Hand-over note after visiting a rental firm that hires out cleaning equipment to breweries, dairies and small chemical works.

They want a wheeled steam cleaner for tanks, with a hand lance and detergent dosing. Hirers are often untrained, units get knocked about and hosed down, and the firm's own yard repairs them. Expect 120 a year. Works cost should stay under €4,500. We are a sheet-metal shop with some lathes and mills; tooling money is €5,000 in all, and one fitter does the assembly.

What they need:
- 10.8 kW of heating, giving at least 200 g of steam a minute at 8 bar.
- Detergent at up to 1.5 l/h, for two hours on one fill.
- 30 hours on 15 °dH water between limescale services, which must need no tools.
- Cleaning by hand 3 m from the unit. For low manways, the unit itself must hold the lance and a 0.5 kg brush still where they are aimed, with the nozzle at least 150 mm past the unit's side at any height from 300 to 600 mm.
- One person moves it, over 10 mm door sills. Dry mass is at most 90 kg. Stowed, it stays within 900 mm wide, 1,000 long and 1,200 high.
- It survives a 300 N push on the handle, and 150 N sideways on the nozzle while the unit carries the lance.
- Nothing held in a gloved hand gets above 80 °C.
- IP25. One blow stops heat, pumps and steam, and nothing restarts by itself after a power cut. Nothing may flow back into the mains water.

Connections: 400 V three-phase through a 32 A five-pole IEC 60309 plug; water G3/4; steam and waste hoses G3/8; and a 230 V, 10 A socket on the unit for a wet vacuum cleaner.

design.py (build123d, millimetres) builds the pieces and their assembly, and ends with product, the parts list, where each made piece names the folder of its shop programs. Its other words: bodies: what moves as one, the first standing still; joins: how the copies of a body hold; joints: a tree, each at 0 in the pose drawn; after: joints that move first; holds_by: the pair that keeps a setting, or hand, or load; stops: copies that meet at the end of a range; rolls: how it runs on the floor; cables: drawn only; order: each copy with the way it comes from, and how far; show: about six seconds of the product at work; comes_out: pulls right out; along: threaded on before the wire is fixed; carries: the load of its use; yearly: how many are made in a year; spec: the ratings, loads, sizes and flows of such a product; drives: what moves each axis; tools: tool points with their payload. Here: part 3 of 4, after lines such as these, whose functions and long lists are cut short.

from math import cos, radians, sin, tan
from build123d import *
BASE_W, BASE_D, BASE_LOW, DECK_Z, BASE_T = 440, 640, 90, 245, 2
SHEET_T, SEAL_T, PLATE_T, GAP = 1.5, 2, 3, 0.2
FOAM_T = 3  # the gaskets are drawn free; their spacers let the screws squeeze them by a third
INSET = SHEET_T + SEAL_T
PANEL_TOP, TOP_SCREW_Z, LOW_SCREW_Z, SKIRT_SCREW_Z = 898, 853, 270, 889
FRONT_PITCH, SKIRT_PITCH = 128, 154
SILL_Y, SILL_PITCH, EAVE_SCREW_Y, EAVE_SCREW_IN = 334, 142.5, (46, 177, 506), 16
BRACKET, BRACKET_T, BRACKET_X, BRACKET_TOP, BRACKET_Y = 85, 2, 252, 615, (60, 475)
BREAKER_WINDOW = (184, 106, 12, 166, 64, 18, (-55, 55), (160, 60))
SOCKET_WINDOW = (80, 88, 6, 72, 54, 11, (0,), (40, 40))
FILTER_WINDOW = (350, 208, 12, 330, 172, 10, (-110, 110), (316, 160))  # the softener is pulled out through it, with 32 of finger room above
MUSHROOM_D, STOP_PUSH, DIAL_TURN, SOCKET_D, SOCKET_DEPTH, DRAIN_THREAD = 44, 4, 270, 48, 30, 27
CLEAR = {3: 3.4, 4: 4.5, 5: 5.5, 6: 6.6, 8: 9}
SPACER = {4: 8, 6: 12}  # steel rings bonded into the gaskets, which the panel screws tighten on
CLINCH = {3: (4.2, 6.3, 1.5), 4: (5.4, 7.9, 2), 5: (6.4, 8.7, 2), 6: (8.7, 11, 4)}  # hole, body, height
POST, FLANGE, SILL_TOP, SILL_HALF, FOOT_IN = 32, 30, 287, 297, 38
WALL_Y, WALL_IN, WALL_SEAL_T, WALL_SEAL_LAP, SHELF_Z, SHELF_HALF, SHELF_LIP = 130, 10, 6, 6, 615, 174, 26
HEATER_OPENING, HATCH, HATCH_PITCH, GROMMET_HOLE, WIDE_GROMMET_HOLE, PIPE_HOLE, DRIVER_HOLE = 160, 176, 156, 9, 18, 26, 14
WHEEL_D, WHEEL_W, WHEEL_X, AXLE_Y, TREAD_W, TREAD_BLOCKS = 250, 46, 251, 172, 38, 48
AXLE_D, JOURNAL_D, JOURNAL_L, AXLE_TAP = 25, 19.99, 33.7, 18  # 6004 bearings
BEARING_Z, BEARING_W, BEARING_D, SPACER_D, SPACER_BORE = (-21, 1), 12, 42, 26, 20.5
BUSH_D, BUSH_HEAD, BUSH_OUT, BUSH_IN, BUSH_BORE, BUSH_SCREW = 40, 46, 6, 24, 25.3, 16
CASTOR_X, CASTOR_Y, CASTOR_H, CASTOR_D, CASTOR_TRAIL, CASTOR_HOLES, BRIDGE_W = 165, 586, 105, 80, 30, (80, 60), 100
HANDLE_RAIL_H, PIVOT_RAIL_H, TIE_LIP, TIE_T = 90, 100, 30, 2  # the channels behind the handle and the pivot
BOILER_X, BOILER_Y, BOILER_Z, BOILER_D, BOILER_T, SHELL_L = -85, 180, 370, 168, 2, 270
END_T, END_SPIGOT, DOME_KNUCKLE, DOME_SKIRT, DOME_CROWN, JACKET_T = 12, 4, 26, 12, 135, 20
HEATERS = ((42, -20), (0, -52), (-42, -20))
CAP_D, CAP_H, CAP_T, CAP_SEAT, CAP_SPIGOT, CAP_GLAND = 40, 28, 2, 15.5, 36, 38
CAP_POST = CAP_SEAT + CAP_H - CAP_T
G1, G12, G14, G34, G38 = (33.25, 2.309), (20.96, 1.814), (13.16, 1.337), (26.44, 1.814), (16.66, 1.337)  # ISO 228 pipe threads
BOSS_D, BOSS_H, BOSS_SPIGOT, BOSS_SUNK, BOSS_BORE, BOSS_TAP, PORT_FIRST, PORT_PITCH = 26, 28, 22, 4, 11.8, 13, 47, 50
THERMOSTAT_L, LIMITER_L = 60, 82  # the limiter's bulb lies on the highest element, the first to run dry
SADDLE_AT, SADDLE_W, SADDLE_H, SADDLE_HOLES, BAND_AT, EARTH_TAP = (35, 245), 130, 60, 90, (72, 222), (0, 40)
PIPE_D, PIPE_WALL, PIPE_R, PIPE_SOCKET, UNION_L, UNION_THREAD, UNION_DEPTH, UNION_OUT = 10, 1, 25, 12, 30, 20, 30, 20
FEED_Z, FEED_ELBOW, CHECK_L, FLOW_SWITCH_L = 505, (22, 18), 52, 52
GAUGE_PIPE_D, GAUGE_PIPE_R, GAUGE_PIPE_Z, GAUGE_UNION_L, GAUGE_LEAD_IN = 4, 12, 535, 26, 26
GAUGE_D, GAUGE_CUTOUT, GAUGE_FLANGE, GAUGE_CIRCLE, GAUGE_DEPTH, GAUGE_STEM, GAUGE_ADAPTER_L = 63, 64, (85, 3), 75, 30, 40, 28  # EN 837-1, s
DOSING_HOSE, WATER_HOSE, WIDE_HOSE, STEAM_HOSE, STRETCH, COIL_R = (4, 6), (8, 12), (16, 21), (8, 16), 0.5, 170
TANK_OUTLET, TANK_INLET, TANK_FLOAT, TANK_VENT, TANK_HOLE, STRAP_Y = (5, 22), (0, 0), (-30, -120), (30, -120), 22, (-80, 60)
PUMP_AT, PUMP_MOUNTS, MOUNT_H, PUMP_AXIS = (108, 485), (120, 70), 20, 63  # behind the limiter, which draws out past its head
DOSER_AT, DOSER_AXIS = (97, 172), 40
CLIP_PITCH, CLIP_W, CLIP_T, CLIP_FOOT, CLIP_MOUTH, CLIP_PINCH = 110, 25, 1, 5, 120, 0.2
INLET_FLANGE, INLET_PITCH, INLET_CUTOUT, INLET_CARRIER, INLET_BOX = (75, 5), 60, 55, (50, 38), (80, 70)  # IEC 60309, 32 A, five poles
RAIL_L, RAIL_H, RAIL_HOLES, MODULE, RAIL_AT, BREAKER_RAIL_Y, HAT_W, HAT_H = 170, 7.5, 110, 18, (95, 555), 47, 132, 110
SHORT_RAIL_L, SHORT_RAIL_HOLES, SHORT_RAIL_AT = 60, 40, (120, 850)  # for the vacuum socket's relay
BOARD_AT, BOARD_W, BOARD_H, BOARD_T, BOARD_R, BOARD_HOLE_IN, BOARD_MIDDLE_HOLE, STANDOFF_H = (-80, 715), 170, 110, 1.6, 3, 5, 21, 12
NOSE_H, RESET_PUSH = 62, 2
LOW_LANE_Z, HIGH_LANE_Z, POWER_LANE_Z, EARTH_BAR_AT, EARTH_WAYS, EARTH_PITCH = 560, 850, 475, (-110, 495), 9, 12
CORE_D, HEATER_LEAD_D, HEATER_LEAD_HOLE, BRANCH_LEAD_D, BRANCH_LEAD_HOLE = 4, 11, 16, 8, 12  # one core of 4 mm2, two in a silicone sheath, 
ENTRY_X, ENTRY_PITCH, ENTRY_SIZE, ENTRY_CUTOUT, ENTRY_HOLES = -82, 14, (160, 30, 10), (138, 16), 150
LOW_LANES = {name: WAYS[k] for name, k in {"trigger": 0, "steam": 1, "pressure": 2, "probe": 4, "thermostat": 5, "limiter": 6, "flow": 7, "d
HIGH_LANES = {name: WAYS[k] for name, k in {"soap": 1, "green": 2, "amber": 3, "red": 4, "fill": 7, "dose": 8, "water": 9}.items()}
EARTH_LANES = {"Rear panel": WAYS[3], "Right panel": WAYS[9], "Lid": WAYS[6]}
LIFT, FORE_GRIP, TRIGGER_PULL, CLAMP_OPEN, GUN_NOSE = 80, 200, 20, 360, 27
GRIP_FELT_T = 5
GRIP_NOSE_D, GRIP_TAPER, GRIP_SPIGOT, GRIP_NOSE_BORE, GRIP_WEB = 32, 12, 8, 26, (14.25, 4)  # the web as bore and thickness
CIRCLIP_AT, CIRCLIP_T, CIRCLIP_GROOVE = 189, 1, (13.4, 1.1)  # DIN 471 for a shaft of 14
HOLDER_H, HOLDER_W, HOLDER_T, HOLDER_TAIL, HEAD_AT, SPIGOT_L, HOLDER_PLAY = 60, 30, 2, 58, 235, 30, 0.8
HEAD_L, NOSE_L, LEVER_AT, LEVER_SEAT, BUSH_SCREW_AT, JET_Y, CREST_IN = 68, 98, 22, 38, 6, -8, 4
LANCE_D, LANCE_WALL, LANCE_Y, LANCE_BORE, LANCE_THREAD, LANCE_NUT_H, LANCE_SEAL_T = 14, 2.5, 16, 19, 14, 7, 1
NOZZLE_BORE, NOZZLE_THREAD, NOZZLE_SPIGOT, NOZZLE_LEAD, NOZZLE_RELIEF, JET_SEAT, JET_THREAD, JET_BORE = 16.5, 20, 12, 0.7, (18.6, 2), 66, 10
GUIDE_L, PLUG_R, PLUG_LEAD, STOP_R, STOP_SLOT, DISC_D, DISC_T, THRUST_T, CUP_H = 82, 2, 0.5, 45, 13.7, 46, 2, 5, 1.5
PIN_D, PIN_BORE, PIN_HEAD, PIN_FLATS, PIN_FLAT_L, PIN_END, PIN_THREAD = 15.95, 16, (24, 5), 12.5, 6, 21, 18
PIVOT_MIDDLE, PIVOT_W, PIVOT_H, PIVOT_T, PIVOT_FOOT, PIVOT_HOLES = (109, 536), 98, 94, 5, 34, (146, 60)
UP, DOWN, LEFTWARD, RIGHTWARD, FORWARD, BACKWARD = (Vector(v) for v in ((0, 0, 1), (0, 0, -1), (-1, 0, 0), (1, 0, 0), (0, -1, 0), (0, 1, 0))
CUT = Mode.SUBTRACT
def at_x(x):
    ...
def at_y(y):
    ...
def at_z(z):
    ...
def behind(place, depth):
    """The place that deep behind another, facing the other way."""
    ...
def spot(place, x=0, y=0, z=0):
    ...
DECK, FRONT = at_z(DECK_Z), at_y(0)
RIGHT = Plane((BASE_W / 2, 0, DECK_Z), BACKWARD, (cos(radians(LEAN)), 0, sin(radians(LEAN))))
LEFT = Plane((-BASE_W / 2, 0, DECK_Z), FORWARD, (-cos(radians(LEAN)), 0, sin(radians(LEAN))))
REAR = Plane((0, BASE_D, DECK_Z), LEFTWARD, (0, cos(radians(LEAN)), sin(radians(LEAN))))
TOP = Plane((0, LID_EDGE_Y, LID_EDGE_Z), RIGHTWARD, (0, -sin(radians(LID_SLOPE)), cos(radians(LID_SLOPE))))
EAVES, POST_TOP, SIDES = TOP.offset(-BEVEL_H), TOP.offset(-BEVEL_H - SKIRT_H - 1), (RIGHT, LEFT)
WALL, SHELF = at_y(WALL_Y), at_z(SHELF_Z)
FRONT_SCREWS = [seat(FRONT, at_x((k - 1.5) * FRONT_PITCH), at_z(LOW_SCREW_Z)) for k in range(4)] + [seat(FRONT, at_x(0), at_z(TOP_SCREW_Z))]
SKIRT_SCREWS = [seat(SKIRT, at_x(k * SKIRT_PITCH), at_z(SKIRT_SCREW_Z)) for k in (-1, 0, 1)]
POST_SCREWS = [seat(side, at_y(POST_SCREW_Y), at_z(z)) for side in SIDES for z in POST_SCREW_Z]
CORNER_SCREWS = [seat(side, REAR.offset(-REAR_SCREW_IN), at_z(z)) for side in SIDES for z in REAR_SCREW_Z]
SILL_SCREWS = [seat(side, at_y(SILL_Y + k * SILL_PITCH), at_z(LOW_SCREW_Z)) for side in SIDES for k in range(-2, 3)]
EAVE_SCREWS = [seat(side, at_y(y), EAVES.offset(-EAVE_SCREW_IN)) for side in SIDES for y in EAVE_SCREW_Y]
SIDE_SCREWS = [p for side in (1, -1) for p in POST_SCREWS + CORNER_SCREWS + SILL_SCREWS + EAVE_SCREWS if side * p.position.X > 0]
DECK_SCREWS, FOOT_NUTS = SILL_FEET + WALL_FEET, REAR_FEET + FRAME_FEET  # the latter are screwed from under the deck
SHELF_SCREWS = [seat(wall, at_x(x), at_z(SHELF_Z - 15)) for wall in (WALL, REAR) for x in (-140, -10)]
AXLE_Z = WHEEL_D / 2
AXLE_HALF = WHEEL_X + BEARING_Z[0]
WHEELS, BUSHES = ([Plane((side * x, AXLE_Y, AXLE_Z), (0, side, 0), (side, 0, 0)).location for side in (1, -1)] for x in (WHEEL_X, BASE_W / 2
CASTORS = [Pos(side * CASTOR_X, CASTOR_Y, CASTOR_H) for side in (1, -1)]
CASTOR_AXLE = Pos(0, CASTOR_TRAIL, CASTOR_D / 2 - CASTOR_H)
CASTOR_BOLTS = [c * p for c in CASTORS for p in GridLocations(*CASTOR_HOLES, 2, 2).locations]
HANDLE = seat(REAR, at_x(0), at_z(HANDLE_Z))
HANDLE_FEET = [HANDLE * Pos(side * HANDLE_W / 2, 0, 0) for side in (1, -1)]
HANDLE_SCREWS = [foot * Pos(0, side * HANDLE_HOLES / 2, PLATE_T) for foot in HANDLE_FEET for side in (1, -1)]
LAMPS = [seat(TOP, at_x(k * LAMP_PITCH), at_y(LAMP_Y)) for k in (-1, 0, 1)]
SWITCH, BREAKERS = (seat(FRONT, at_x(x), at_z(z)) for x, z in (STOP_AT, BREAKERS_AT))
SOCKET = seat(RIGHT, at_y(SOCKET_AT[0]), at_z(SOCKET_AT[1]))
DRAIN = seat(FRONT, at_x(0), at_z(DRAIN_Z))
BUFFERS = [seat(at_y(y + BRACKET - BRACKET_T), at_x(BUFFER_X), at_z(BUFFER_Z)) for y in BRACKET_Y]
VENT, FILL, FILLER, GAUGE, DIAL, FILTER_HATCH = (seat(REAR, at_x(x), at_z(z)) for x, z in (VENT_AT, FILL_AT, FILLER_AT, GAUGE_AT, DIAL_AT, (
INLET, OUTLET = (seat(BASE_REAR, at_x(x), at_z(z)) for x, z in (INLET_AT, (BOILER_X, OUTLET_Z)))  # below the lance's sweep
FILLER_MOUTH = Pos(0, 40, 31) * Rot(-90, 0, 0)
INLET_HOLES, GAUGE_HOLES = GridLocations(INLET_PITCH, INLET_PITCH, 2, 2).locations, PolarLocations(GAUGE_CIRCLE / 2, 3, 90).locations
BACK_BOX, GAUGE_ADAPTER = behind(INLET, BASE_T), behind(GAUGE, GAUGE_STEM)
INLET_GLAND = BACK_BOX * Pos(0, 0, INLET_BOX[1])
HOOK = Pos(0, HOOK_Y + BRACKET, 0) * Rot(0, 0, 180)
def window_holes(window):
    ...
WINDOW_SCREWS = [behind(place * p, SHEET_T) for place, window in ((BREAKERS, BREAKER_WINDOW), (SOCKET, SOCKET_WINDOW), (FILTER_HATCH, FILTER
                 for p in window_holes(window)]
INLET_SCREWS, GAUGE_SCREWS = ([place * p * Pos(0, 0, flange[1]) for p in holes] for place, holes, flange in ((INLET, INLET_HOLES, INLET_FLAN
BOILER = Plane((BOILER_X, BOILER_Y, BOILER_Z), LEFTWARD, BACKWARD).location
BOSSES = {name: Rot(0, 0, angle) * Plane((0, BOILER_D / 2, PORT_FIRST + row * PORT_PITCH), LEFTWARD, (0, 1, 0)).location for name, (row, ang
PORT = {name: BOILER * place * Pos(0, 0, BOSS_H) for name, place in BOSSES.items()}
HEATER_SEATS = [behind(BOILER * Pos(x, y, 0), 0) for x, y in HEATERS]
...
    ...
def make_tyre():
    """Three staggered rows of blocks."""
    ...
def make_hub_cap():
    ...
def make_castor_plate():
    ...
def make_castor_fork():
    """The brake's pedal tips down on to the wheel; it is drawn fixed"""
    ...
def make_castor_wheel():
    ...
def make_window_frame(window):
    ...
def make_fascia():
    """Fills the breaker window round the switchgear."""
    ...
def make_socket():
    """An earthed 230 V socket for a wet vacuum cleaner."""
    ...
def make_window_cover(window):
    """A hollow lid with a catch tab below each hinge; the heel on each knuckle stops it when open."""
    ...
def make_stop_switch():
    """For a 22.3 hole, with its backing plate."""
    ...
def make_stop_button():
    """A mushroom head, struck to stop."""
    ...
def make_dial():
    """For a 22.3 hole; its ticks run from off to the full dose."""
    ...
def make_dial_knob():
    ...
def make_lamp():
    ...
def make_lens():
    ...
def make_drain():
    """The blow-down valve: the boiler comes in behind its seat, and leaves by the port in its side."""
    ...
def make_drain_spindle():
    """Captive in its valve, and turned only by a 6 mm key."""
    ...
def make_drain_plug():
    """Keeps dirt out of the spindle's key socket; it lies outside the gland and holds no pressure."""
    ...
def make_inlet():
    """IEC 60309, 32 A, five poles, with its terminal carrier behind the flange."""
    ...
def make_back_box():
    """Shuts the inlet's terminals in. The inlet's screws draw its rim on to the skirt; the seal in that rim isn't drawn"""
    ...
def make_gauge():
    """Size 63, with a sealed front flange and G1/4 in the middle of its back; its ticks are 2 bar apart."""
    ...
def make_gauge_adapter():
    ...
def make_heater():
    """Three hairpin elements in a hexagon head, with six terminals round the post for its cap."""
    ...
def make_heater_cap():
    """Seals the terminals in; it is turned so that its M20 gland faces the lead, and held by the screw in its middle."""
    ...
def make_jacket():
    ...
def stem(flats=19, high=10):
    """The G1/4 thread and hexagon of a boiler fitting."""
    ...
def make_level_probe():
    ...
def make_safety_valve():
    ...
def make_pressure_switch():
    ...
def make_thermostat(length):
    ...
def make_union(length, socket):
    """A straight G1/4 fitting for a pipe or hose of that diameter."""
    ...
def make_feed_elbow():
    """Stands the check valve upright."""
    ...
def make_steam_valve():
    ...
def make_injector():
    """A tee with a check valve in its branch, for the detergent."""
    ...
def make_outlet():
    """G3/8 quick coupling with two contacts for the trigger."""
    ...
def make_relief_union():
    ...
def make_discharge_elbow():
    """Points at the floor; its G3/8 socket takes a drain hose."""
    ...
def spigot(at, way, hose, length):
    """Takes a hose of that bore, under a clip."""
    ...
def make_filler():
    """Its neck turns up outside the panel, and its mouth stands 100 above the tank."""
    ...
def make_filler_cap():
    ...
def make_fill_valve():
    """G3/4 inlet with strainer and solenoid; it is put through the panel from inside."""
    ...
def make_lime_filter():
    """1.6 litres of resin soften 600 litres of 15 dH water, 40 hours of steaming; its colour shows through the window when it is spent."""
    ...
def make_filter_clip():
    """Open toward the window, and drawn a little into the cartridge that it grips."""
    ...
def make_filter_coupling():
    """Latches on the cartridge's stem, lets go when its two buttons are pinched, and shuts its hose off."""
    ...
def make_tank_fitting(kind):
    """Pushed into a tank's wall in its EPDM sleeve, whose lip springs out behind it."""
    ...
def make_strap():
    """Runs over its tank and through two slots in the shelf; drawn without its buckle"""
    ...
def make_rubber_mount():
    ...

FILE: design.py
def make_pump_motor():
    axis = Vector(0, 0, PUMP_AXIS)
    with BuildPart() as motor:
        pad(ORIGIN, PUMP_MOUNTS[0] + 20, PUMP_MOUNTS[1] + 22, 4, 6)
        pad(ORIGIN, 50, 80, 24)
        rod(axis + (0, -70, 0), BACKWARD, 92, 120)
        with Locations(Plane(axis + (0, -10, 0), z_dir=BACKWARD)), PolarLocations(47, 20):
            Box(7, 2.5, 104)
        rod(axis + (0, 50, 0), BACKWARD, 100, 36)
        pad((0, 0, PUMP_AXIS + 40), 56, 56, 36, 5)
        for y, d, length in ((-70, 12.1, 130), (-45, 55, 70), (56, 90, 24), (80, 60, 6)):
            rod(axis + (0, y, 0), BACKWARD, d, length, CUT)
        drill(PUMP_FEET, CLEAR[6])
        drill(PUMP_SCREWS, 5, 18)
    return motor.part


def make_pump_rotor():
    """Vane rotor, shaft, cage and fan."""
    with BuildPart() as rotor:
        turned([(0, -120), (17, -120), (17, -96), (6, -96), (6, -44), (27, -44), (27, 24), (6, 24), (6, 60), (12, 60), (12, 76), (0, 76)])
        with Locations((0, 0, 68)), PolarLocations(26, 8):
            Box(32, 2, 16)
    return rotor.part


def make_pump_head():
    axis = Vector(0, 0, PUMP_AXIS)
    with BuildPart() as head:
        rod(axis + (0, -70, 0), FORWARD, 60, 62)
        rod(axis + (0, -70, 0), FORWARD, 92, 6)
        drill(PUMP_SCREWS, CLEAR[5])
        pad((0, -108, PUMP_AXIS), 60, 26, 40, 6)
        spigot(PUMP_IN.position, UP, WATER_HOSE, 18)
        rod(axis + (0, -70, 0), FORWARD, 12.1, 26, CUT)
        rod(axis + (0, -95.9, 0), FORWARD, 38, 24.2, CUT)
        for place in (PUMP_IN, PUMP_OUT):
            rod(spot(place, z=18), DOWN, WATER_HOSE[0] - 2, 58, CUT)
        rod(PUMP_OUT.position, DOWN, G14[0], 12, CUT)
    return head.part


def make_flow_switch():
    with BuildPart() as switch:
        stem(19, FLOW_SWITCH_L)
        pad((10, 0, 28), 12, 12, 24, 2)
        drill([Pos()], 7, FLOW_SWITCH_L)
        rod((0, 0, FLOW_SWITCH_L), DOWN, G14[0], 12, CUT)
    return switch.part


def make_dosing_pump():
    with BuildPart() as pump:
        pad((40, 0, 0), 50, 66, 2, 4)
        pad((16, 0, 0), 2, 50, DOSER_AXIS + 22)
        rod((-12, 0, DOSER_AXIS), RIGHTWARD, 50, 28)
        rod((16, 0, DOSER_AXIS), RIGHTWARD, 36, 56)
        for side in (1, -1):
            spigot((0, side * 10, DOSER_AXIS), UP, DOSING_HOSE, 35)
        rod((-12, 0, DOSER_AXIS), RIGHTWARD, 36, 20, CUT)
        rod((-12, 0, DOSER_AXIS), RIGHTWARD, 6.1, 36, CUT)
        drill(DOSER_FEET, CLEAR[4])
    return pump.part


def make_dosing_rotor():
    """The eccentric that works the diaphragm."""
    with BuildPart() as rotor:
        rod((0, 0, -8), UP, 6, 31)
        rod((2, 0, -8), UP, 24, 14)
    return rotor.part


def make_rail(length, pitch):
    """TS 35 x 7.5."""
    half = [(13.5, 0), (13.5, RAIL_H - 1), (17.5, RAIL_H - 1), (17.5, RAIL_H), (12.5, RAIL_H), (12.5, 1)]
    with BuildPart() as rail:
        prism(at_x(-length / 2), half + [(-y, z) for y, z in half[::-1]], length)
        drill(GridLocations(pitch, 0, 2, 1).locations, CLEAR[4])
    return rail.part


def make_rail_unit(w, depth, nose):
    """Switchgear that snaps on a TS 35 rail: its width, its depth to the shoulder and to the front."""
    hook = [(17.5, 0), (17.5, -1), (16.9, -1), (17.9, -4), (19, -4), (19, 12), (21, 12), (21, -4), (43, -4), (43, depth), (22.5, depth), (22.5, nose)]
    with BuildPart() as unit:
        prism(at_x(-w / 2 + 0.1), hook + [(-y, z) for y, z in hook[::-1]], w - 0.2)
        poles = max(round(w / MODULE), 1)
        with Locations((0, 0, depth)), GridLocations(w / poles, 66, poles, 2):
            Cylinder(3, 6, mode=CUT)
    return unit.part


def make_toggle(w):
    """A breaker's lever, drawn fixed"""
    with BuildPart() as toggle:
        pad((0, -15, 0), w - 1, 11, 8, 1)
    return toggle.part


def make_reset_switch():
    with BuildPart() as switch:
        add(make_rail_unit(2 * MODULE, 44, NOSE_H))
        pad((0, 5, NOSE_H), 18.2, 34.2, -2 - RESET_PUSH, 8, CUT)
    return switch.part


def make_reset_button():
    with BuildPart() as button:
        pad((0, 5, 0), 15, 31, 7, 7)
        pad((0, 5, 0), 18, 34, -2, 8)
    return button.part


def make_reset_collar():
    with BuildPart() as collar:
        rod((0, 5, 0), UP, 35, 5)
        pad((0, 5, 0), 15.2, 31.2, 5, 7, CUT)
    return collar.part


def make_earth_bar():
    with BuildPart() as bar:
        pad(ORIGIN, (EARTH_WAYS + 2) * EARTH_PITCH, 12, 8)
        drill(EARTH_BAR_SCREWS, CLEAR[4])
        with Locations((0, 0, 9)), GridLocations(EARTH_PITCH, 0, EARTH_WAYS, 1):
            Cylinder(3, 3)
    return bar.part


def make_lug():
    with BuildPart() as lug:
        pad((3, 0, 0), 14, 8, 0.8, 3.9)
        rod((8, 0, 2.4), RIGHTWARD, 4.4, 9)
        drill([Pos()], 4.3)
    return lug.part


def make_grommet(hole, bore, t):
    r = hole / 2
    with BuildPart() as grommet:
        turned([(bore / 2, 2), (r + 2, 2), (r + 2, 0), (r, 0), (r, -t), (r + 1, -t), (r - 0.5, -t - 3), (bore / 2, -t - 3)])
    return grommet.part


def make_cable_entry(lanes):
    """Its two halves close round leads that have their plugs on; drawn as one"""
    with BuildPart() as entry:
        pad(ORIGIN, *ENTRY_SIZE, 4)
        drill([Pos(x - ENTRY_X, 0, 0) for x in lanes], 4, ENTRY_SIZE[2])
        drill(ENTRY_FEET, CLEAR[4], ENTRY_SIZE[2])
    return entry.part


def make_gland():
    """M25, gripping the 16 mm supply cable."""
    with BuildPart() as gland:
        hexagon(ORIGIN, UP, 30, 6)
        turned([(0, -10), (12.5, -10), (12.5, 10), (15, 10), (15, 22), (11, 28), (0, 28)])
        drill([Pos()], 16, 30)
    return gland.part


def make_front_seal():
    face = FRONT.offset(FOAM_T - INSET)
    with BuildPart() as seal:
        flat(face, [at_z(DECK_Z + 1), RIGHT.offset(-8), at_z(PANEL_TOP), LEFT.offset(-8)], FOAM_T)
        flat(face, [at_z(SILL_TOP), RIGHT.offset(-FLANGE), at_z(TOP_SCREW_Z - 12), LEFT.offset(-FLANGE)], FOAM_T, CUT)
        drill(FRONT_SCREWS, SPACER[6] + GAP / 4)
        drill(SKIRT_SCREWS, SPACER[4] + GAP / 4)
    return seal.part


def make_side_seal():
    """Drawn for the right side; turned about its foot, it fits the left."""
    face, top = RIGHT.offset(-SHEET_T), EAVES.offset(-2)
    with BuildPart() as seal:
        flat(face, [at_z(DECK_Z + 1), at_y(2), top, REAR.offset(-4)], FOAM_T)
        flat(face, [at_z(SILL_TOP), at_y(INSET + POST), POST_TOP, REAR.offset(-POST)], FOAM_T, CUT)
        drill(on_side(SIDE_SCREWS, RIGHT), SPACER[4] + GAP / 4)
    return seal.part


def make_lid_seal():
    with BuildPart() as seal:
        pad(ORIGIN, 2 * SKIRT_PITCH + 36, 18, FOAM_T)
        drill(GridLocations(SKIRT_PITCH, 0, 3, 1).locations, SPACER[4] + GAP / 4)
    return seal.part


def make_wall_seal():
    """Runs round the splash wall's edge, and is drawn 1 into the sills, the side panels and the lid."""
    face, low, inner = WALL.offset(WALL_SEAL_T), at_z(DECK_Z + SHEET_T), WALL_IN + WALL_SEAL_LAP
    with BuildPart() as seal:
        flat(face, [low, *arch(INSET + SHEET_T - 1, SHEET_T - 1)], WALL_SEAL_T)
        flat(face, [at_z(SILL_TOP + 1), RIGHT.offset(1 - SHEET_T), POST_TOP.offset(-2), LEFT.offset(1 - SHEET_T)], WALL_SEAL_T)
        flat(face, [DECK, *arch(inner, inner)], WALL_SEAL_T, CUT)
    return seal.part


def make_hatch_seal():
    with BuildPart() as seal:
        pad(ORIGIN, HATCH, HATCH, FOAM_T, 8)
        drill([Pos()], HEATER_OPENING)
        drill(HATCH_HOLES, SPACER[4] + GAP / 4)
    return seal.part


def make_clamp_lever():
    """M8, with a brass tip that bears on the hot lance."""
    hub = 20
    with BuildPart() as lever:
        turned([(0, 0), (3, 0), (4, 1), (4, hub), (7, hub), (7, hub + 6), (8.5, hub + 7), (8.5, hub + 28), (6, hub + 33), (4, hub + 33), (4, hub + 36), (0, hub + 36)])
        prism(Plane.XZ.offset(-5), [(2, hub + 22), (20, hub + 28), (60, hub + 34), (63, hub + 37), (61, hub + 41), (0, hub + 33)], 10)
    return lever.part


def make_circlip():
    bore = CIRCLIP_GROOVE[0] / 2
    with BuildPart() as clip:
        with BuildSketch():
            with Locations((0.4, 0)):
                Circle(bore + 1.7)
            with Locations(*((-bore - 1.5, side * 2.4) for side in (1, -1))):
                Circle(1.8)
                Circle(0.85, mode=CUT)
            Circle(bore, mode=CUT)
            Rectangle(LANCE_D, 1.6, align=(Align.MAX, Align.CENTER), mode=CUT)
        extrude(amount=CIRCLIP_T)
    return clip.part


def make_jet():
    """Passes the boiler's 4 g of steam a second at 8 bar."""
    with BuildPart() as jet:
        turned([(0, -JET_THREAD), (5, -JET_THREAD), (5, 0), (6.5, 0), (6.5, 5), (3.8, 5), (3.8, 12), (3, 13), (0, 13)])
        hexagon((0, 0, 5), UP, 8, 6)
        drill([Pos()], JET_BORE, 14)
    return jet.part


GRIP = Pos(*TRIGGER_PIN, 0) * Rot(0, 0, -TRIGGER_PULL)


def make_gun():
    """The grip is raked by the trigger's travel, and is its stop."""
    x, y = TRIGGER_PIN
    with BuildPart() as gun:
        hexagon(ORIGIN, LEFTWARD, GUN_NOSE, 22)
        pad((-86, -4, -14), 130, 44, 28, 12)
        pad(GRIP * Pos(-24, -GRIP_L / 2 + 5, -14), 38, GRIP_L, 28, 8)
        prism(at_z(-5), [(-50, -24), (-58, -24), (-72, -122), (-145, -122), (-147, -130), (-65, -130)], 10)
        rod((x, y, -6.2), UP, 10.4, 12.4, CUT)
        prism(at_z(-6.2), [(x + 5, y), (x + 5, y - 14), *(tuple(spot(GRIP, -5, v))[:2] for v in (-16, 0))], 12.4, CUT)
        rod((x, y, -7), UP, 4, 14)
        rod(spot(GRIP, -24, 6 - GRIP_L), Plane(GRIP).y_dir * -1, 20, 22)
        rod(ORIGIN, LEFTWARD, LANCE_D, LANCE_THREAD + LANCE_SEAL_T, CUT)
        rod(ORIGIN, LEFTWARD, 6, 119, CUT)
        rod(spot(GRIP, -24, -16 - GRIP_L), Plane(GRIP).y_dir, 6, GRIP_L + 24, CUT)
    return gun.part


def make_trigger():
    with BuildPart() as trigger:
        with BuildSketch(at_z(-6)):
            with Locations((0, -45)):
                SlotCenterToCenter(90, 10, rotation=90)
            Circle(2.05, mode=CUT)
        extrude(amount=12)
    return trigger.part


if __name__ == "__main__":
    m3, m4, m5, m6 = (make_clinch_nut(d) for d in CLINCH)
    sill, tank, contactor = make_sill(), make_tank(), make_rail_unit(45, 70, 85)
    half_turn = Pos(0, 2 * SILL_Y, 0) * Rot(0, 0, 180)
    left_seal = Plane(LEFT.offset(-SHEET_T - FOAM_T).origin, BACKWARD, -LEFT.z_dir).location * RIGHT.offset(-SHEET_T).location.inverse()
    lamp, lens, jet, seal, small_screw = make_lamp(), make_lens(), make_jet(), make_side_seal(), make_screw("button", 4, 8)
    spacer, ring_nut = make_pin(SPACER[4], 0, SEAL_T, CLEAR[4]), make_nut(22, 27, 6)

    def each(places, piece):
        return [place * piece for place in places]

    def nuts(places, depth, nut):
        return [behind(place, depth) * nut for place in places]

    assembly = Compound(children=[
        Pos() * make_base(),  # Base-1
        Pos(0, CASTOR_Y, CASTOR_H) * make_castor_bridge(),  # Castor bridge-1
        *each(BUSHES, make_axle_bush()),  # Axle bush
        Pos(0, AXLE_Y, AXLE_Z) * Rot(0, 90, 0) * make_axle(),  # Axle-1
        *each([b * Pos(0, -AXLE_D / 2 - 8, -BUSH_SCREW) * Rot(90, 0, 0) for b in BUSHES], make_pin(6, -8, 0)),  # Set screw
        *each(WHEELS, make_wheel_centre()),  # Wheel centre
        *each(WHEELS, make_tyre()),  # Tyre
        *each(WHEELS, make_hub_cap()),  # Hub cap
        *each([w * Pos(0, 0, z) for w in WHEELS for z in BEARING_Z], make_pin(27, 0, BEARING_W, 20)),  # Inner ring
        *each([w * Pos(0, 0, z) for w in WHEELS for z in BEARING_Z], make_pin(BEARING_D, 0, BEARING_W, 27.1)),  # Outer ring
        *each([w * Pos(0, 0, BEARING_Z[0] + BEARING_W) for w in WHEELS], make_bearing_spacer()),  # Bearing spacer
        *each([w * Pos(0, 0, BEARING_Z[1] + BEARING_W) for w in WHEELS], make_pin(24, 0, 2, 8.4)),  # Axle washer
        *each([w * Pos(0, 0, BEARING_Z[1] + BEARING_W + 2) for w in WHEELS], make_screw("button", 8, 16)),  # Axle screw
        *each(CASTORS, make_castor_plate()),  # Castor plate
        *each(CASTORS, make_castor_fork()),  # Castor fork
        *each([c * CASTOR_AXLE * Rot(0, 90, 0) for c in CASTORS], make_castor_wheel()),  # Castor wheel
        *nuts(CASTOR_BOLTS, 3, make_screw("button", 8, 16)),  # Castor bolt
        *each([p * Pos(0, 0, PLATE_T) for p in CASTOR_BOLTS], make_nut(8, 14, 6.5)),  # Castor nut
        *nuts(DECK_SCREWS, SHEET_T + BASE_T, m6),  # Deck nut
        *nuts(MOUNTS, BASE_T, m6),  # Mount nut
        *nuts([DOSER * p for p in DOSER_FEET], 2 + BASE_T, m4),  # Doser nut
        *each(DECK_SCREWS, make_screw("button", 6, 12)),  # Deck screw
        *each(FOOT_NUTS, m6),  # Foot nut
        *nuts(FOOT_NUTS, SHEET_T + BASE_T, make_screw("button", 6, 12)),  # Foot screw
        Pos() * make_front_frame(),  # Front frame-1
        *each([Pos(), half_turn], sill),  # Sill
        Pos() * make_splash_wall(),  # Splash wall-1
        Pos() * make_wall_seal(),  # Wall seal-1
        HEATER_HATCH * Pos(0, 0, SEAL_T) * make_heater_hatch(),  # Heater hatch-1
        HEATER_HATCH * Pos(0, 0, SEAL_T - FOAM_T) * make_hatch_seal(),  # Hatch seal-1
        *each(HATCH_SCREWS, make_screw("button", 4, 10)),  # Hatch screw
        Pos() * make_shelf(),  # Shelf-1
        *nuts(SHELF_SCREWS, 2 * SHEET_T, m5),  # Shelf nut
        *nuts(FILTER_SCREWS, BRACKET_T + SHEET_T, m5),  # Shelf nut
        *each(SHELF_SCREWS + FILTER_SCREWS, make_screw("button", 5, 10)),  # Shelf screw
        Pos() * make_front_panel(),  # Front panel-1
        Pos() * make_right_panel(),  # Right panel-1
        Pos() * make_left_panel(),  # Left panel-1
        Pos() * make_rear_panel(),  # Rear panel-1
        VENT * make_vent_hood(),  # Vent hood-1
        TOP.location * make_lid(),  # Lid-1
        Pos() * make_front_seal(),  # Front seal-1
        *each([Pos(), left_seal], seal),  # Side seal
        SKIRT_SCREWS[1] * Pos(0, 0, -INSET) * make_lid_seal(),  # Lid seal-1
        *each(FRONT_SCREWS, make_screw("button", 6, 12)),  # Front screw
        *nuts(FRONT_SCREWS, INSET + SHEET_T, m6),  # Front nut
        *each(SKIRT_SCREWS, make_screw("button", 4, 16)),  # Skirt screw
        *nuts(SKIRT_SCREWS, 2 * INSET + SHEET_T, m4),  # Skirt nut
        *nuts(SIDE_SCREWS + SKIRT_SCREWS, SHEET_T, spacer),  # Seal spacer
        *nuts(SKIRT_SCREWS, INSET + SHEET_T, spacer),  # Seal spacer
        *nuts(HATCH_SCREWS, SHEET_T, spacer),  # Seal spacer
        *nuts(FRONT_SCREWS, SHEET_T, make_pin(SPACER[6], 0, SEAL_T, CLEAR[6])),  # Front spacer
        *each(SIDE_SCREWS, make_screw("button", 4, 10)),  # Panel screw
        *nuts(POST_SCREWS, INSET + 2 * SHEET_T + GAP, m4),  # Post nut
        *nuts(CORNER_SCREWS, INSET + SHEET_T, m4),  # Corner nut
        *nuts(SILL_SCREWS, INSET + SHEET_T, m4),  # Sill nut
        *nuts(EAVE_SCREWS, INSET + SHEET_T, m4),  # Eave nut
        *each([Pos(0, y, 0) for y in BRACKET_Y] + [HOOK], make_hose_bracket()),  # Hose bracket
        *each(BUFFERS, make_buffer()),  # Buffer
        *nuts(BUFFERS, BRACKET_T, make_screw("pan", 3.5, 13)),  # Buffer screw
        HANDLE * make_handle(),  # Handle-1
        *each(HANDLE_FEET, make_handle_foot()),  # Handle foot
        *each(HANDLE_SCREWS + PIVOT_SCREWS, make_screw("button", 6, 16)),  # Rear screw
        Pos() * make_handle_rail(),  # Handle rail-1
        Pos() * make_pivot_rail(),  # Pivot rail-1
        *nuts(HANDLE_SCREWS, PLATE_T + SHEET_T + TIE_T, m6),  # Handle nut
        *nuts(PIVOT_SCREWS, PIVOT_T + SHEET_T + PLATE_T, m6),  # Rear nut
        LAMPS[0] * lamp,  # Green lamp-1
        LAMPS[1] * lamp,  # Amber lamp-1
        LAMPS[2] * lamp,  # Red lamp-1
        *nuts(LAMPS, SHEET_T, ring_nut),  # Lamp nut
        LAMPS[0] * lens,  # Green lens-1
        LAMPS[1] * lens,  # Amber lens-1
        LAMPS[2] * lens,  # Red lens-1
        SWITCH * make_stop_switch(),  # Stop switch-1
        SWITCH * make_stop_button(),  # Stop button-1
        DIAL * make_dial(),  # Dosing dial-1
        DIAL * make_dial_knob(),  # Dosing knob-1
        *nuts([SWITCH, DIAL], SHEET_T, ring_nut),  # Switch nut
        BREAKERS * make_window_frame(BREAKER_WINDOW),  # Breaker frame-1
        BREAKERS * make_fascia(),  # Breaker fascia-1
        BREAKERS * make_window_cover(BREAKER_WINDOW),  # Breaker cover-1
        SOCKET * make_socket(),  # Socket-1
        SOCKET * make_window_cover(SOCKET_WINDOW),  # Socket lid-1
        FILTER_HATCH * make_window_frame(FILTER_WINDOW),  # Filter frame-1
        FILTER_HATCH * make_window_cover(FILTER_WINDOW),  # Filter cover-1
        *each(WINDOW_SCREWS, make_screw("button", 4, 6)),  # Fitting screw
        INLET * make_inlet(),  # Power inlet-1
        BACK_BOX * make_back_box(),  # Back box-1
        *each(INLET_SCREWS, make_screw("button", 4, 16)),  # Inlet screw
        DRAIN * make_drain(),  # Drain-1
        DRAIN * make_drain_spindle(),  # Drain spindle-1
        DRAIN * make_drain_plug(),  # Drain plug-1
        behind(DRAIN, BASE_T) * make_nut(DRAIN_THREAD, 32, 6),  # Drain nut-1
        RELIEF_UNION * make_relief_union(),  # Relief union-1
        *each(DISCHARGES, make_discharge_elbow()),  # Discharge elbow
        *nuts([RELIEF_UNION, *DISCHARGES], BASE_T, make_nut(UNION_THREAD, 24, 6)),  # Union nut
        OUTLET * make_outlet(),  # Steam outlet-1
        behind(OUTLET, BASE_T) * make_nut(24, 30, 6),  # Outlet nut-1
        FILL * make_fill_valve(),  # Fill valve-1
        FILL * make_nut(G34[0], 32, 6),  # Fill valve nut-1
        FILLER * make_filler(),  # Detergent filler-1
        FILLER * FILLER_MOUTH * make_filler_cap(),  # Filler cap-1
        behind(FILLER, SHEET_T) * make_nut(40, 48, 6),  # Filler nut-1
        GAUGE * make_gauge(),  # Pressure gauge-1
        GAUGE_ADAPTER * make_gauge_adapter(),  # Gauge adapter-1
        *each(GAUGE_SCREWS, make_screw("pan", 3, 8)),  # Gauge screw
        *nuts(GAUGE_SCREWS, GAUGE_FLANGE[1] + SHEET_T, m3),  # Gauge nut
        BOILER * make_boiler_shell(),  # Boiler shell-1
        BOILER * Pos(0, 0, END_T + SHELL_L) * make_boiler_dome(),  # Boiler dome-1
        BOILER * make_heater_plate(),  # Heater plate-1
        *each([BOILER * p for p in BOSSES.values()], make_boiler_boss()),  # Boiler boss
        *each(SADDLES, make_boiler_saddle()),  # Boiler saddle
        *nuts(BOILER_BOLTS, BASE_T, make_screw("button", 6, 16)),  # Boiler bolt

        *each([p * Pos(0, 0, PLATE_T) for p in BOILER_BOLTS], make_nut(6, 11, 5)),  # Saddle nut
        *each([p * Pos(0, 0, MOUNT_H + 4) for p in MOUNTS], make_nut(6, 10, 5.2, 1.8)),  # Lock nut
        BOILER * make_jacket(),  # Boiler jacket-1
        *each([BOILER * Pos(0, 0, z) for z in BAND_AT], make_pin(BOILER_D + 2 * JACKET_T + 1, -6, 6, BOILER_D + 2 * JACKET_T)),  # Jacket band
        *each(HEATER_SEATS, make_heater()),  # Heater
        *each(HEATER_CAPS, make_heater_cap()),  # Heater cap
        *each([cap * Pos(0, 0, CAP_SEAT + CAP_H) for cap in HEATER_CAPS], make_screw("button", 4, 10)),  # Cap screw
        *each(HEATER_SEATS, make_pin(41, 0, 1.5, 33.5)),  # Heater gasket
        PORT["probe"] * make_level_probe(),  # Level probe-1
        PORT["safety"] * make_safety_valve(),  # Safety valve-1
        PORT["pressure"] * make_pressure_switch(),  # Pressure switch-1
        PORT["gauge"] * make_union(GAUGE_UNION_L, GAUGE_PIPE_D),  # Gauge union-1
        PORT["steam"] * make_steam_valve(),  # Steam valve-1
        PORT["steam"] * make_pin(10, 14, 50),  # Valve plunger-1
        INJECTOR * make_injector(),  # Injector-1
        PORT["thermostat"] * make_thermostat(THERMOSTAT_L),  # Thermostat-1
        PORT["limiter"] * make_thermostat(LIMITER_L),  # Limiter-1
        PORT["feed"] * make_feed_elbow(),  # Feed elbow-1
        CHECK_VALVE * make_union(CHECK_L, PIPE_D),  # Check valve-1
        FEED_UNION * make_union(UNION_L, PIPE_D),  # Feed union-1
        *each([PORT["drain"], DRAIN_OUT], make_union(UNION_L, PIPE_D)),  # Drain union
        Pos(STEAM_PATH[0]) * make_steam_pipe(),  # Steam pipe-1
        Pos(RELIEF_PATH[0]) * make_relief_pipe(),  # Relief pipe-1
        Pos(DISCHARGE_PATH[0]) * make_discharge_pipe(),  # Discharge pipe-1
        Pos(DRAIN_PATH[0]) * make_drain_pipe(),  # Drain pipe-1
        Pos(BLOWDOWN_PATH[0]) * make_blowdown_pipe(),  # Blowdown pipe-1
        Pos(FEED_PATH[0]) * make_feed_pipe(),  # Feed pipe-1
        Pos(GAUGE_PATH[0]) * make_gauge_pipe(),  # Gauge pipe-1
        *each(TANKS, tank),  # Tank
        *each([t * Pos(0, y, 0) for t in TANKS for y in STRAP_Y], make_strap()),  # Tank strap
        *each([t * TANK_TOP["float"] for t in TANKS], make_tank_fitting("float")),  # Float switch
        *each([t * TANK_TOP["vent"] for t in TANKS], make_tank_fitting("vent")),  # Tank vent
        *each([WATER_TANK * TANK_TOP["inlet"], WATER_TANK * TANK_BOTTOM], make_tank_fitting("tail")),  # Hose tail
        *each([*OVERFLOWS, SOAP_TANK * TANK_TOP["inlet"]], make_tank_fitting("wide elbow")),  # Wide elbow
        SOAP_TANK * TANK_BOTTOM * make_tank_fitting("elbow"),  # Suction elbow-1
        FILTER * make_lime_filter(),  # Limescale filter-1
        *each(FILTER_ENDS, make_filter_coupling()),  # Filter coupling
        Pos() * make_filter_bracket(),  # Filter bracket-1
        *each(CLIPS, make_filter_clip()),  # Filter clip
        *each(CLIP_SCREWS, make_screw("button", 4, 6)),  # Clip screw
        *nuts(CLIP_SCREWS, CLIP_T + BRACKET_T, m4),  # Clip nut
        *each(MOUNTS, make_rubber_mount()),  # Rubber mount
        PUMP * make_pump_motor(),  # Pump motor-1
        PUMP * Pos(0, 0, PUMP_AXIS) * Rot(-90, 0, 0) * make_pump_rotor(),  # Pump rotor-1
        PUMP * make_pump_head(),  # Pump head-1
        *each([PUMP * p for p in PUMP_SCREWS], make_screw("cap", 5, 16)),  # Pump screw
        PUMP * PUMP_OUT * make_flow_switch(),  # Flow switch-1
        DOSER * make_dosing_pump(),  # Dosing pump-1
        DOSER * Pos(0, 0, DOSER_AXIS) * Rot(0, 90, 0) * make_dosing_rotor(),  # Dosing rotor-1
        *each([DOSER * p for p in DOSER_FEET], make_screw("button", 4, 10)),  # Unit screw
        HAT * make_breaker_bracket(),  # Breaker bracket-1
        SHORT_RAIL * make_rail(SHORT_RAIL_L, SHORT_RAIL_HOLES),  # Short rail-1
        *each(RAILS, make_rail(RAIL_L, RAIL_HOLES)),  # Rail
        *each([HAT * p for p in HAT_FEET] + RAIL_SCREWS, small_screw),  # Rail screw
        *nuts([HAT * p for p in HAT_FEET], 2 * SHEET_T, m4),  # Wall nut
        *nuts(RAIL_SCREWS[2:], 1 + SHEET_T, m4),  # Wall nut
        *nuts([EARTH_BAR * p for p in EARTH_BAR_SCREWS], 8 + SHEET_T, m4),  # Wall nut
        *nuts(HATCH_SCREWS, INSET + SHEET_T, m4),  # Wall nut
        *nuts(ENTRY_SCREWS, ENTRY_SIZE[2] + SHEET_T, m4),  # Wall nut
        *nuts(RAIL_SCREWS[:2], 1 + SHEET_T, m4),  # Bracket nut
        RCBO * make_rail_unit(4 * MODULE, 44, NOSE_H),  # Main breaker-1
        RCBO * Pos(0, 0, NOSE_H) * make_toggle(4 * MODULE),  # Main toggle-1
        MCB * make_rail_unit(2 * MODULE, 44, NOSE_H),  # Control breaker-1
        MCB * Pos(0, 0, NOSE_H) * make_toggle(2 * MODULE),  # Control toggle-1
        RESET * make_reset_switch(),  # Reset switch-1
        RESET * Pos(0, 0, NOSE_H) * make_reset_collar(),  # Reset collar-1
        RESET * Pos(0, 0, NOSE_H) * make_reset_button(),  # Reset button-1
        *each([SAFETY, HEATING], contactor),  # Contactor
        RELAY * make_rail_unit(MODULE, 50, 64),  # Pump relay-1
        SOCKET_RELAY * make_rail_unit(MODULE, 50, 64),  # Socket relay-1
        SUPPLY * make_rail_unit(40, 96, 98),  # Power supply-1
        TERMINALS * make_rail_unit(MODULE, 50, 56),  # Terminal block-1
        BOARD * make_control_board(),  # Control board-1
        *each([BOARD * p * Pos(0, 0, -STANDOFF_H) for p in BOARD_HOLES], make_pin(4.2, 0, STANDOFF_H, 3)),  # Standoff
        *each([BOARD * p * Pos(0, 0, BOARD_T) for p in BOARD_HOLES], make_screw("pan", 3, 8)),  # Board screw
        EARTH_BAR * make_earth_bar(),  # Earth bar-1
        *each([EARTH_BAR * p for p in EARTH_BAR_SCREWS], make_screw("button", 4, 16)),  # Earth bar screw
        *each(STUDS.values(), make_pin(4, 0, 10)),  # Earth stud
        *each([*EARTHS.values(), BOILER_EARTH], make_lug()),  # Earth lug
        *each([p * Pos(0, 0, 0.8) for p in EARTHS.values()], make_nut(4, 7, 3.2, 1.8)),  # Earth nut
        BOILER_EARTH * Pos(0, 0, 0.8) * make_screw("button", 4, 6),  # Boiler earth screw-1
        ENTRIES[0] * make_cable_entry([*LOW_LANES.values(), EARTH_LANES["Rear panel"], EARTH_LANES["Right panel"]]),  # Low cable entry-1
        ENTRIES[1] * make_cable_entry([*HIGH_LANES.values(), EARTH_LANES["Lid"]]),  # High cable entry-1
        *each(ENTRY_SCREWS, make_screw("button", 4, 16)),  # Entry screw
        GROMMET * make_grommet(GROMMET_HOLE, CORE_D, SHEET_T),  # Grommet-1
        *each(POWER_GROMMETS, make_grommet(HEATER_LEAD_HOLE, HEATER_LEAD_D, SHEET_T)),  # Power grommet
        *each(BRANCH_GROMMETS, make_grommet(BRANCH_LEAD_HOLE, BRANCH_LEAD_D, SHEET_T)),  # Branch grommet
        DECK_GROMMET * make_grommet(WIDE_GROMMET_HOLE, 13, BASE_T),  # Deck grommet-1
        *each(SHELF_GROMMETS, make_grommet(PIPE_HOLE, WIDE_HOSE[1], SHEET_T)),  # Shelf grommet
        *each(OVERFLOW_GROMMETS, make_grommet(PIPE_HOLE, WIDE_HOSE[1], BASE_T)),  # Overflow grommet
        *each([GLAND, INLET_GLAND], make_gland()),  # Cable gland
        behind(GLAND, BASE_T) * make_nut(25, 32, 6),  # Gland nut-1
        Pos() * make_pivot_bracket(),  # Pivot bracket-1
        PIVOT * make_pivot_pin(),  # Pivot pin-1
        *each([PIVOT * Pos(0, 0, z) for z in (0, DISC_T + HOLDER_W)], make_pin(DISC_D, 0, DISC_T, PIN_BORE + GAP)),  # Friction washer
        PIVOT * Pos(0, 0, PIN_L) * make_thrust_washer(),  # Thrust washer-1
        *each([PIVOT * Pos(0, 0, PIN_L + THRUST_T + k * CUP_H) for k in (0, 1)], make_pin(28, 0, CUP_H, 12.2)),  # Disc spring
        PIVOT * Pos(0, 0, PIN_L + THRUST_T + 2 * CUP_H) * make_nut(12, 18, 10.8, 3.6),  # Pivot nut-1
        LANCE * make_holder_tube(),  # Holder tube-1
        LANCE * make_holder_guide(),  # Holder guide-1
        HEAD * make_holder_head(),  # Holder head-1
        LANCE * STOP_SCREW * make_screw("cap", 8, 20),  # Stop screw-1
        HEAD * HEAD_SCREW * make_screw("cap", 5, 16),  # Holder screw-1
        GUIDE_BUSH * make_guide_bush(),  # Guide bush-1
        HEAD_BUSH * make_head_bush(),  # Head bush-1
        BUSH_LOCK * make_pin(12, 0, 1.6, 6.4),  # Bush washer-1
        BUSH_LOCK * Pos(0, 0, 1.6) * make_screw("cap", 6, 16),  # Bush screw-1
        LEVER * make_clamp_lever(),  # Clamping lever-1
        NOZZLE * make_lance_pipe(),  # Lance pipe-1
        NOZZLE * make_nozzle(),  # Nozzle-1
        *each([NOZZLE * Pos(0, 0, JET_SEAT), HEAD * Pos(HEAD_L, JET_Y, 0) * Rot(0, 90, 0)], jet),  # Jet
        GUN_FACE * Pos(0, 0, -LANCE_THREAD) * make_pin(12.8, -LANCE_SEAL_T, 0, 9),  # Lance seal-1
        GUN_FACE * make_nut(LANCE_D, 19, LANCE_NUT_H),  # Lance nut-1
        GUN_FACE * make_pin(LANCE_D + 2 * GRIP_FELT_T, LANCE_THREAD_L - LANCE_THREAD, CIRCLIP_AT - GRIP_WEB[1], LANCE_D),  # Grip felt-1
        GUN_FACE * make_fore_grip(),  # Fore grip-1
        GUN_FACE * make_grip_nose(),  # Grip nose-1
        GUN_FACE * Pos(0, 0, CIRCLIP_AT) * make_circlip(),  # Grip circlip-1
        GUN * make_gun(),  # Gun-1
        GUN * Pos(*TRIGGER_PIN, 0) * make_trigger(),  # Trigger-1
    ])


BLUE, GREY, ZINC, STAINLESS, BLACK, BRASS = "#0b5f97 paint", "#918f8c paint", "zinc steel", "stainless steel", "black plastic", "brass"
PANEL, GALVANISED, INOX = "steel DC01", "galvanised steel DX51D", "stainless steel 304"
LAMP_COLOURS = {"Green": "#0b6b52", "Amber": "#e8940c", "Red": "#8c1a1c"}
SMOKED, PALE, DARK = "#303236 clear", "#c4c4c0 plastic", "#2a2b2e plastic"


def made(name, material, finish, *threads):
    return {name: {"folder": name.lower().replace(" ", "_"), "material": material, "finish": finish, **({"threads": list(threads)} if threads else {})}}


def bought(names, what, finish=None, grams=None, *threads, **more):
    more.update({key: value for key, value in (("finish", finish), ("grams", grams), ("threads", list(threads))) if value})
    return {name: {"bought": what, **more} for name in names.split(", ")}


def thread(male, size, start, way, length):
    return {"male": male, "d": size[0], "pitch": size[1], "from": tuple(Vector(start)), "to": tuple(Vector(start) + way * length)}


def male(size, start=ORIGIN, way=DOWN, length=10):
    return thread(True, size, start, way, length)


def female(size, start=ORIGIN, way=UP, length=6):
    return thread(False, size, start, way, length)


M4, M5, M6, M8, M10_FINE, M12, M14_FINE, M20_FINE = (4, 0.7), (5, 0.8), (6, 1), (8, 1.25), (10, 1), (12, 1.75), (LANCE_D, 1), (NOZZLE_THREAD, 1)
M14, M20, M22, M24, M25, M27, M40, M44 = (14, 1.5), (UNION_THREAD, 1.5), (22, 1), (24, 1.5), (25, 1.5), (DRAIN_THREAD, 1.5), (40, 1.5), (44, 3)
inserts = lambda holes, depth: [female(M4, p.position, UP, depth) for p in holes]  # moulded-in brass

PIECES = [
    made("Base", PANEL, GREY), made("Castor bridge", "mild steel S235", GREY),
    made("Axle bush", "mild steel S235", GREY, female(M6, (0, -BUSH_D / 2, -BUSH_SCREW), BACKWARD, (BUSH_D - BUSH_BORE) / 2)),
    made("Axle", "steel C45", ZINC, *(female(M8, way * (AXLE_HALF + JOURNAL_L), -way, AXLE_TAP) for way in (UP, DOWN))),
    made("Bearing spacer", "mild steel S235", ZINC),
    *(made(name, GALVANISED, ZINC) for name in ("Front frame", "Sill", "Splash wall", "Shelf", "Breaker bracket", "Heater hatch", "Filter bracket")),
    *(made(name, PANEL, BLUE) for name in ("Front panel", "Right panel", "Left panel", "Rear panel", "Lid", "Hose bracket")),
    made("Buffer", "acetal (POM)", "white plastic"),
    *(made(name, "mild steel S235", "black paint") for name in ("Handle", "Handle foot")), made("Pivot bracket", "mild steel S235", ZINC),
    made("Pivot pin", "mild steel S235", ZINC, male(M12, (0, 0, PIN_SHANK + PIN_END), DOWN, PIN_THREAD)),
    *(made(name, INOX, STAINLESS) for name in ("Boiler shell", "Boiler dome", "Boiler saddle", "Steam pipe", "Relief pipe", "Discharge pipe", "Drain pipe", "Blowdown pipe", "Feed pipe")),
    made("Gauge pipe", "copper", "copper"),
    made("Heater plate", INOX, STAINLESS, *(female(G1, at, UP, END_T + END_SPIGOT) for at in HEATERS), female(M4, EARTH_TAP, UP, 8)),
    made("Boiler boss", INOX, STAINLESS, female(G14, (0, 0, BOSS_H), DOWN, BOSS_TAP)),
    made("Tank", "HDPE", "#ecebe2 plastic"),
    made("Holder tube", "aluminium 6063-T6", "#262626 anodised"),
    made("Holder head", "aluminium 6061-T6", "#262626 anodised",
         *(female(size, (x, LEVER_SEAT, 0), FORWARD, LEVER_SEAT - LANCE_Y - LANCE_BORE / 2) for size, x in ((M8, LEVER_AT), (M6, BUSH_SCREW_AT))),
         female(M10_FINE, (HEAD_L, JET_Y, 0), LEFTWARD, JET_THREAD + 2), female(M20_FINE, (NOSE_L, LANCE_Y, 0), LEFTWARD, NOZZLE_SPIGOT + 2),
         female(M5, spot(HEAD_SCREW, z=-HOLDER_T), UP, PLUG_SIZE[1])),
    made("Holder guide", "aluminium 6061-T6", "#262626 anodised", female(M8, spot(STOP_SCREW, z=-HOLDER_T), DOWN, PLUG_SIZE[1])),
    *(made(name, "PTFE", "white plastic") for name in ("Guide bush", "Head bush", "Grip nose")), made("Fore grip", "phenolic laminate", "#2a1c14 plastic"),
    made("Lance pipe", INOX, STAINLESS, male(M14_FINE, (0, 0, JET_SEAT - LANCE_L), UP, LANCE_THREAD_L), female(M10_FINE, (0, 0, JET_SEAT), DOWN, JET_THREAD + 2)),
    made("Nozzle", "stainless steel 303", "blackened steel", male(M20_FINE, (0, 0, -NOZZLE_SPIGOT), UP, NOZZLE_SPIGOT - NOZZLE_RELIEF[1])),
    made("Control board", "FR4", "green"), *(made(name, PANEL, BLUE) for name in ("Handle rail", "Vent hood")),
    made("Pivot rail", "mild steel S235", BLUE), made("Thrust washer", INOX, STAINLESS),

    bought("Wheel centre", "wheel 250 x 46 with block tread", "#1d1d1d plastic", 750, material="PP"),
    bought("Tyre", "wheel 250 x 46 with block tread", "#8b8984 rubber", 550, material="rubber"),
    bought("Hub cap", "snap-in hub cap 42", "#1d1d1d plastic", 12, material="PP"),
    bought("Inner ring, Outer ring", "BEARING 6004"),
    bought("Axle washer", "large washer DIN 9021 M8", ZINC, 6),
    *(bought(name, "swivel castor 80 with rubber tread and foot brake, 80 kg", finish, grams) for name, finish, grams in
      (("Castor plate", ZINC, 230), ("Castor fork", ZINC, 220), ("Castor wheel", "#8b8984 rubber", 130))),
    bought("Set screw", "ISO4026 M6x8"), bought("Axle screw, Castor bolt", "ISO7380 M8x16"),
    bought("Castor nut", "weld nut DIN 929 M8", GREY, 6, female(M8, length=6.5), material="mild steel S235"),
    bought("Saddle nut", "weld nut DIN 929 M6, A2", STAINLESS, 3, female(M6, length=5), material=INOX),
    bought("Deck nut, Foot nut, Mount nut, Front nut, Rear nut, Handle nut", "CLINCH M6"), bought("Shelf nut", "CLINCH M5"), bought("Gauge nut", "CLINCH M3"),
    bought("Doser nut, Clip nut, Skirt nut, Post nut, Corner nut, Sill nut, Eave nut, Wall nut, Bracket nut", "CLINCH M4"),
    bought("Deck screw, Foot screw", "ISO7380 M6x12"), bought("Front screw", "ISO7380 M6x12", STAINLESS), bought("Shelf screw", "ISO7380 M5x10"),
    bought("Skirt screw", "ISO7380 M4x16", "#0a2a45 paint"), bought("Panel screw", "ISO7380 M4x10", "#0c4a75 paint"),
    bought("Buffer screw", "TAPPING 3.5x13"), bought("Fitting screw, Boiler earth screw, Clip screw", "ISO7380 M4x6"), bought("Unit screw, Hatch screw, Cap screw", "ISO7380 M4x10"),
    bought("Rail screw", "ISO7380 M4x8"), bought("Earth bar screw, Entry screw", "ISO7380 M4x16"), bought("Board screw", "ISO7045 M3x8"), bought("Standoff", "STANDOFF M3x12"),
    bought("Inlet screw", "ISO7380 M4x16", STAINLESS), bought("Gauge screw", "ISO7045 M3x8", STAINLESS),
    bought("Boiler bolt, Rear screw", "ISO7380 M6x16", STAINLESS), bought("Lock nut", "ISO7040 M6"), bought("Holder screw, Pump screw", "ISO4762 M5x16", STAINLESS),
    bought("Earth stud", "STUD M4x10", BLUE),  # only its flush head is coated, while thread and seat are masked
    bought("Earth nut", "ISO10511 M4"), bought("Earth lug", "serrated ring terminal M4, 4 mm2", "tin", 1),
    # Two cones of free height 1.95, set by the nut to 1.2 kN: 10 N m of friction against 4 of weight and payload, 30 N at the gun; drawn as flat rings
    bought("Disc spring", "disc spring DIN 2093 28 x 12.2 x 1, zinc flake coated", ZINC, 4, material="spring steel"),
    bought("Pivot nut", "ISO7040 M12", STAINLESS), bought("Stop screw", "ISO4762 M8x20", STAINLESS),
    bought("Bush screw", "ISO4762 M6x16", STAINLESS), bought("Bush washer", "ISO7089 M6", STAINLESS),
    bought("Seal spacer", "spacer washer 8 x 4.5 x 2", STAINLESS, 0.5, material=INOX), bought("Front spacer", "spacer washer 12 x 6.6 x 2", STAINLESS, 1.2, material=INOX),
    bought("Friction washer", "friction washer 46 x 16 x 2", "#5a4632 plastic", 6, material="phenolic laminate"),
    bought("Front seal, Side seal, Lid seal, Hatch seal", "self-adhesive EPDM foam gasket, 3 mm", "black rubber", material="foam"),
    bought("Wall seal", "self-adhesive EPDM foam gasket, 6 mm", "black rubber", material="foam"),

    bought("Lamp nut, Switch nut", "ring nut M22 x 1", BLACK, 3, female(M22)),
    *(part for name, colour in LAMP_COLOURS.items() for what in [f"{name.lower()} LED signal lamp 24 V 0.5 W for a 22.3 hole, IP65"] for part in (
        bought(f"{name} lamp", what, BLACK, 18, male(M22, ORIGIN, DOWN, 16)), bought(f"{name} lens", what, f"{colour} plastic", 4, material="PC"))),
    bought("Breaker frame", "hinged window for 8 modules, IP65", PALE, 95, *inserts(window_holes(BREAKER_WINDOW), 8), material="PC"),
    bought("Breaker fascia", "hinged window for 8 modules, IP65", DARK, 20, material="PC"),
    bought("Breaker cover", "hinged window for 8 modules, IP65", SMOKED, 55, material="PC"),
    bought("Socket", "panel socket 230 V 16 A with hinged lid, IP66", DARK, 70, *inserts(window_holes(SOCKET_WINDOW), 5)),
    bought("Socket lid", "panel socket 230 V 16 A with hinged lid, IP66", "#1b1c1e plastic", 20),
    bought("Filter frame", "hinged window 350 x 208, IP65", PALE, 270, *inserts(window_holes(FILTER_WINDOW), 8), material="PC"),
    bought("Filter cover", "hinged window 350 x 208, IP65", SMOKED, 185, material="PC"),
    bought("Stop switch", "emergency stop button for a 22.3 hole, latching, twist to release, 24 V 3 A, IP65", DARK, 55, male(M22, ORIGIN, DOWN, 16)),
    bought("Stop button", "emergency stop button for a 22.3 hole, latching, twist to release, 24 V 3 A, IP65", "#c01c20 plastic", 20),
    bought("Dosing dial", "potentiometer 10 k with friction knob for a 22.3 hole, 5 V, IP65", PALE, 25, male(M22, ORIGIN, DOWN, 16)),
    bought("Dosing knob", "potentiometer 10 k with friction knob for a 22.3 hole, 5 V, IP65", BLACK, 8),
    bought("Power inlet", "IEC 60309 appliance inlet 400 V 32 A, 5 poles, IP67", "#b02020 plastic", 240),
    bought("Back box", "sealed back box 80 x 80 x 70 with an M25 entry, IP67", PALE, 150, *inserts(INLET_HOLES, 12), female(M25, (0, 0, INLET_BOX[1]), DOWN, 10), material="PC V0"),
    bought("Rail", "DIN rail TS 35 x 7.5", ZINC, 55), bought("Short rail", "DIN rail TS 35 x 7.5, 60 long", ZINC, 19), bought("Earth bar", "brass earth bar, 9 ways", BRASS, 85),
    bought("Main breaker", "RCBO circuit breaker, 4 poles, 400 V C32, 30 mA", DARK, 420), bought("Main toggle", "RCBO circuit breaker, 4 poles, 400 V C32, 30 mA", PALE, 8),
    bought("Control breaker", "circuit breaker 1 pole + N, 230 V C13", DARK, 190), bought("Control toggle", "circuit breaker 1 pole + N, 230 V C13", PALE, 4),
    *(bought(name, "modular reset push button 24 V with return spring", finish, grams) for name, finish, grams in
      (("Reset switch", DARK, 70), ("Reset collar", "#a82024 plastic", 4), ("Reset button", "white plastic", 3))),
    bought("Contactor", "contactor, 3 poles and an auxiliary contact, 400 V 32 A, coil 24 V 4 W", "#55585c plastic", 330),
    bought("Socket relay", "relay 230 V 16 A, coil 24 V 0.5 W", "#d9822b plastic", 60),
    bought("Pump relay", "relay 230 V 10 A, coil 24 V 0.5 W", "#d9822b plastic", 60), bought("Power supply", "power supply 230 V to 24 V, 60 W", "#3c4f78 plastic", 300),
    bought("Terminal block", "two-tier terminal block L, switched L, N, PE, 230 V 24 A", PALE, 50),
    *(bought(name, f"rubber grommet for a {hole} hole", "black rubber", material="rubber EPDM")
      for name, hole in (("Grommet", GROMMET_HOLE), ("Power grommet", HEATER_LEAD_HOLE), ("Branch grommet", BRANCH_LEAD_HOLE),
                         ("Deck grommet", WIDE_GROMMET_HOLE), ("Shelf grommet, Overflow grommet", PIPE_HOLE))),
    bought("Low cable entry", "split cable entry with 10 sealing inserts, IP65", DARK, 55, material="PA6"),
    bought("High cable entry", "split cable entry with 8 sealing inserts, IP65", DARK, 55, material="PA6"),
    bought("Cable gland", "cable gland M25 x 1.5, IP68", PALE, 22, male(M25), material="PA6"), bought("Gland nut", "lock nut M25 x 1.5", PALE, 4, female(M25), material="PA6"),

    bought("Heater", "screw-in immersion heater G1, 400 V 3600 W, with thermal fuse, IP65 cap and M20 gland", STAINLESS, 560, male(G1, (0, 0, 1.5), DOWN, 15),
           female(M4, (0, 0, CAP_POST), DOWN, 10), material=INOX),
    bought("Heater cap", "screw-in immersion heater G1, 400 V 3600 W, with thermal fuse, IP65 cap and M20 gland", STAINLESS, 45, material=INOX),
    bought("Heater gasket", "aramid fibre gasket G1", "#3d7a5a plastic", 1),
    bought("Boiler jacket", "mineral wool boiler jacket 20 mm with foil face", "#c9c9c4 plastic", 450, material="felt"),
    bought("Jacket band", "stainless band 12 x 0.5", STAINLESS, 30, material=INOX, flexible=True),
    bought("Level probe", "boiler level electrode G1/4, 24 V", STAINLESS, 45, male(G14), material=INOX),
    bought("Safety valve", "steam safety valve G1/4, 10 bar, with vacuum breaker", BRASS, 170, male(G14), material="brass CW617N"),
    bought("Pressure switch", "pressure switch G1/4 with siphon, contacts at 8 and 9 bar, 24 V", "#55585c plastic", 120, male(G14)),
    bought("Thermostat", "screw-in thermostat G1/4, 178 C, 24 V", BRASS, 60, male(G14), material="brass CW617N"),
    bought("Limiter", "thermal cut-out G1/4 with sprung bulb, 240 C, reset by hand, 24 V", BRASS, 60, male(G14), material="brass CW617N"),
    bought("Gauge union", "compression union G1/4 x 4", BRASS, 30, male(G14), material="brass CW617N"),
    bought("Gauge adapter", "compression union G1/4 female x 4", BRASS, 30, female(G14, length=13), material="brass CW617N"),
    bought("Drain union, Feed union", "compression union G1/4 x 10", BRASS, 35, male(G14), material="brass CW617N"),
    bought("Feed elbow", "street elbow G1/4", BRASS, 60, male(G14), female(G14, FEED_PORT.position, RIGHTWARD, 12), material="brass CW617N"),
    bought("Check valve", "check valve G1/4 x 10, 16 bar", BRASS, 65, male(G14), material="brass CW617N"),
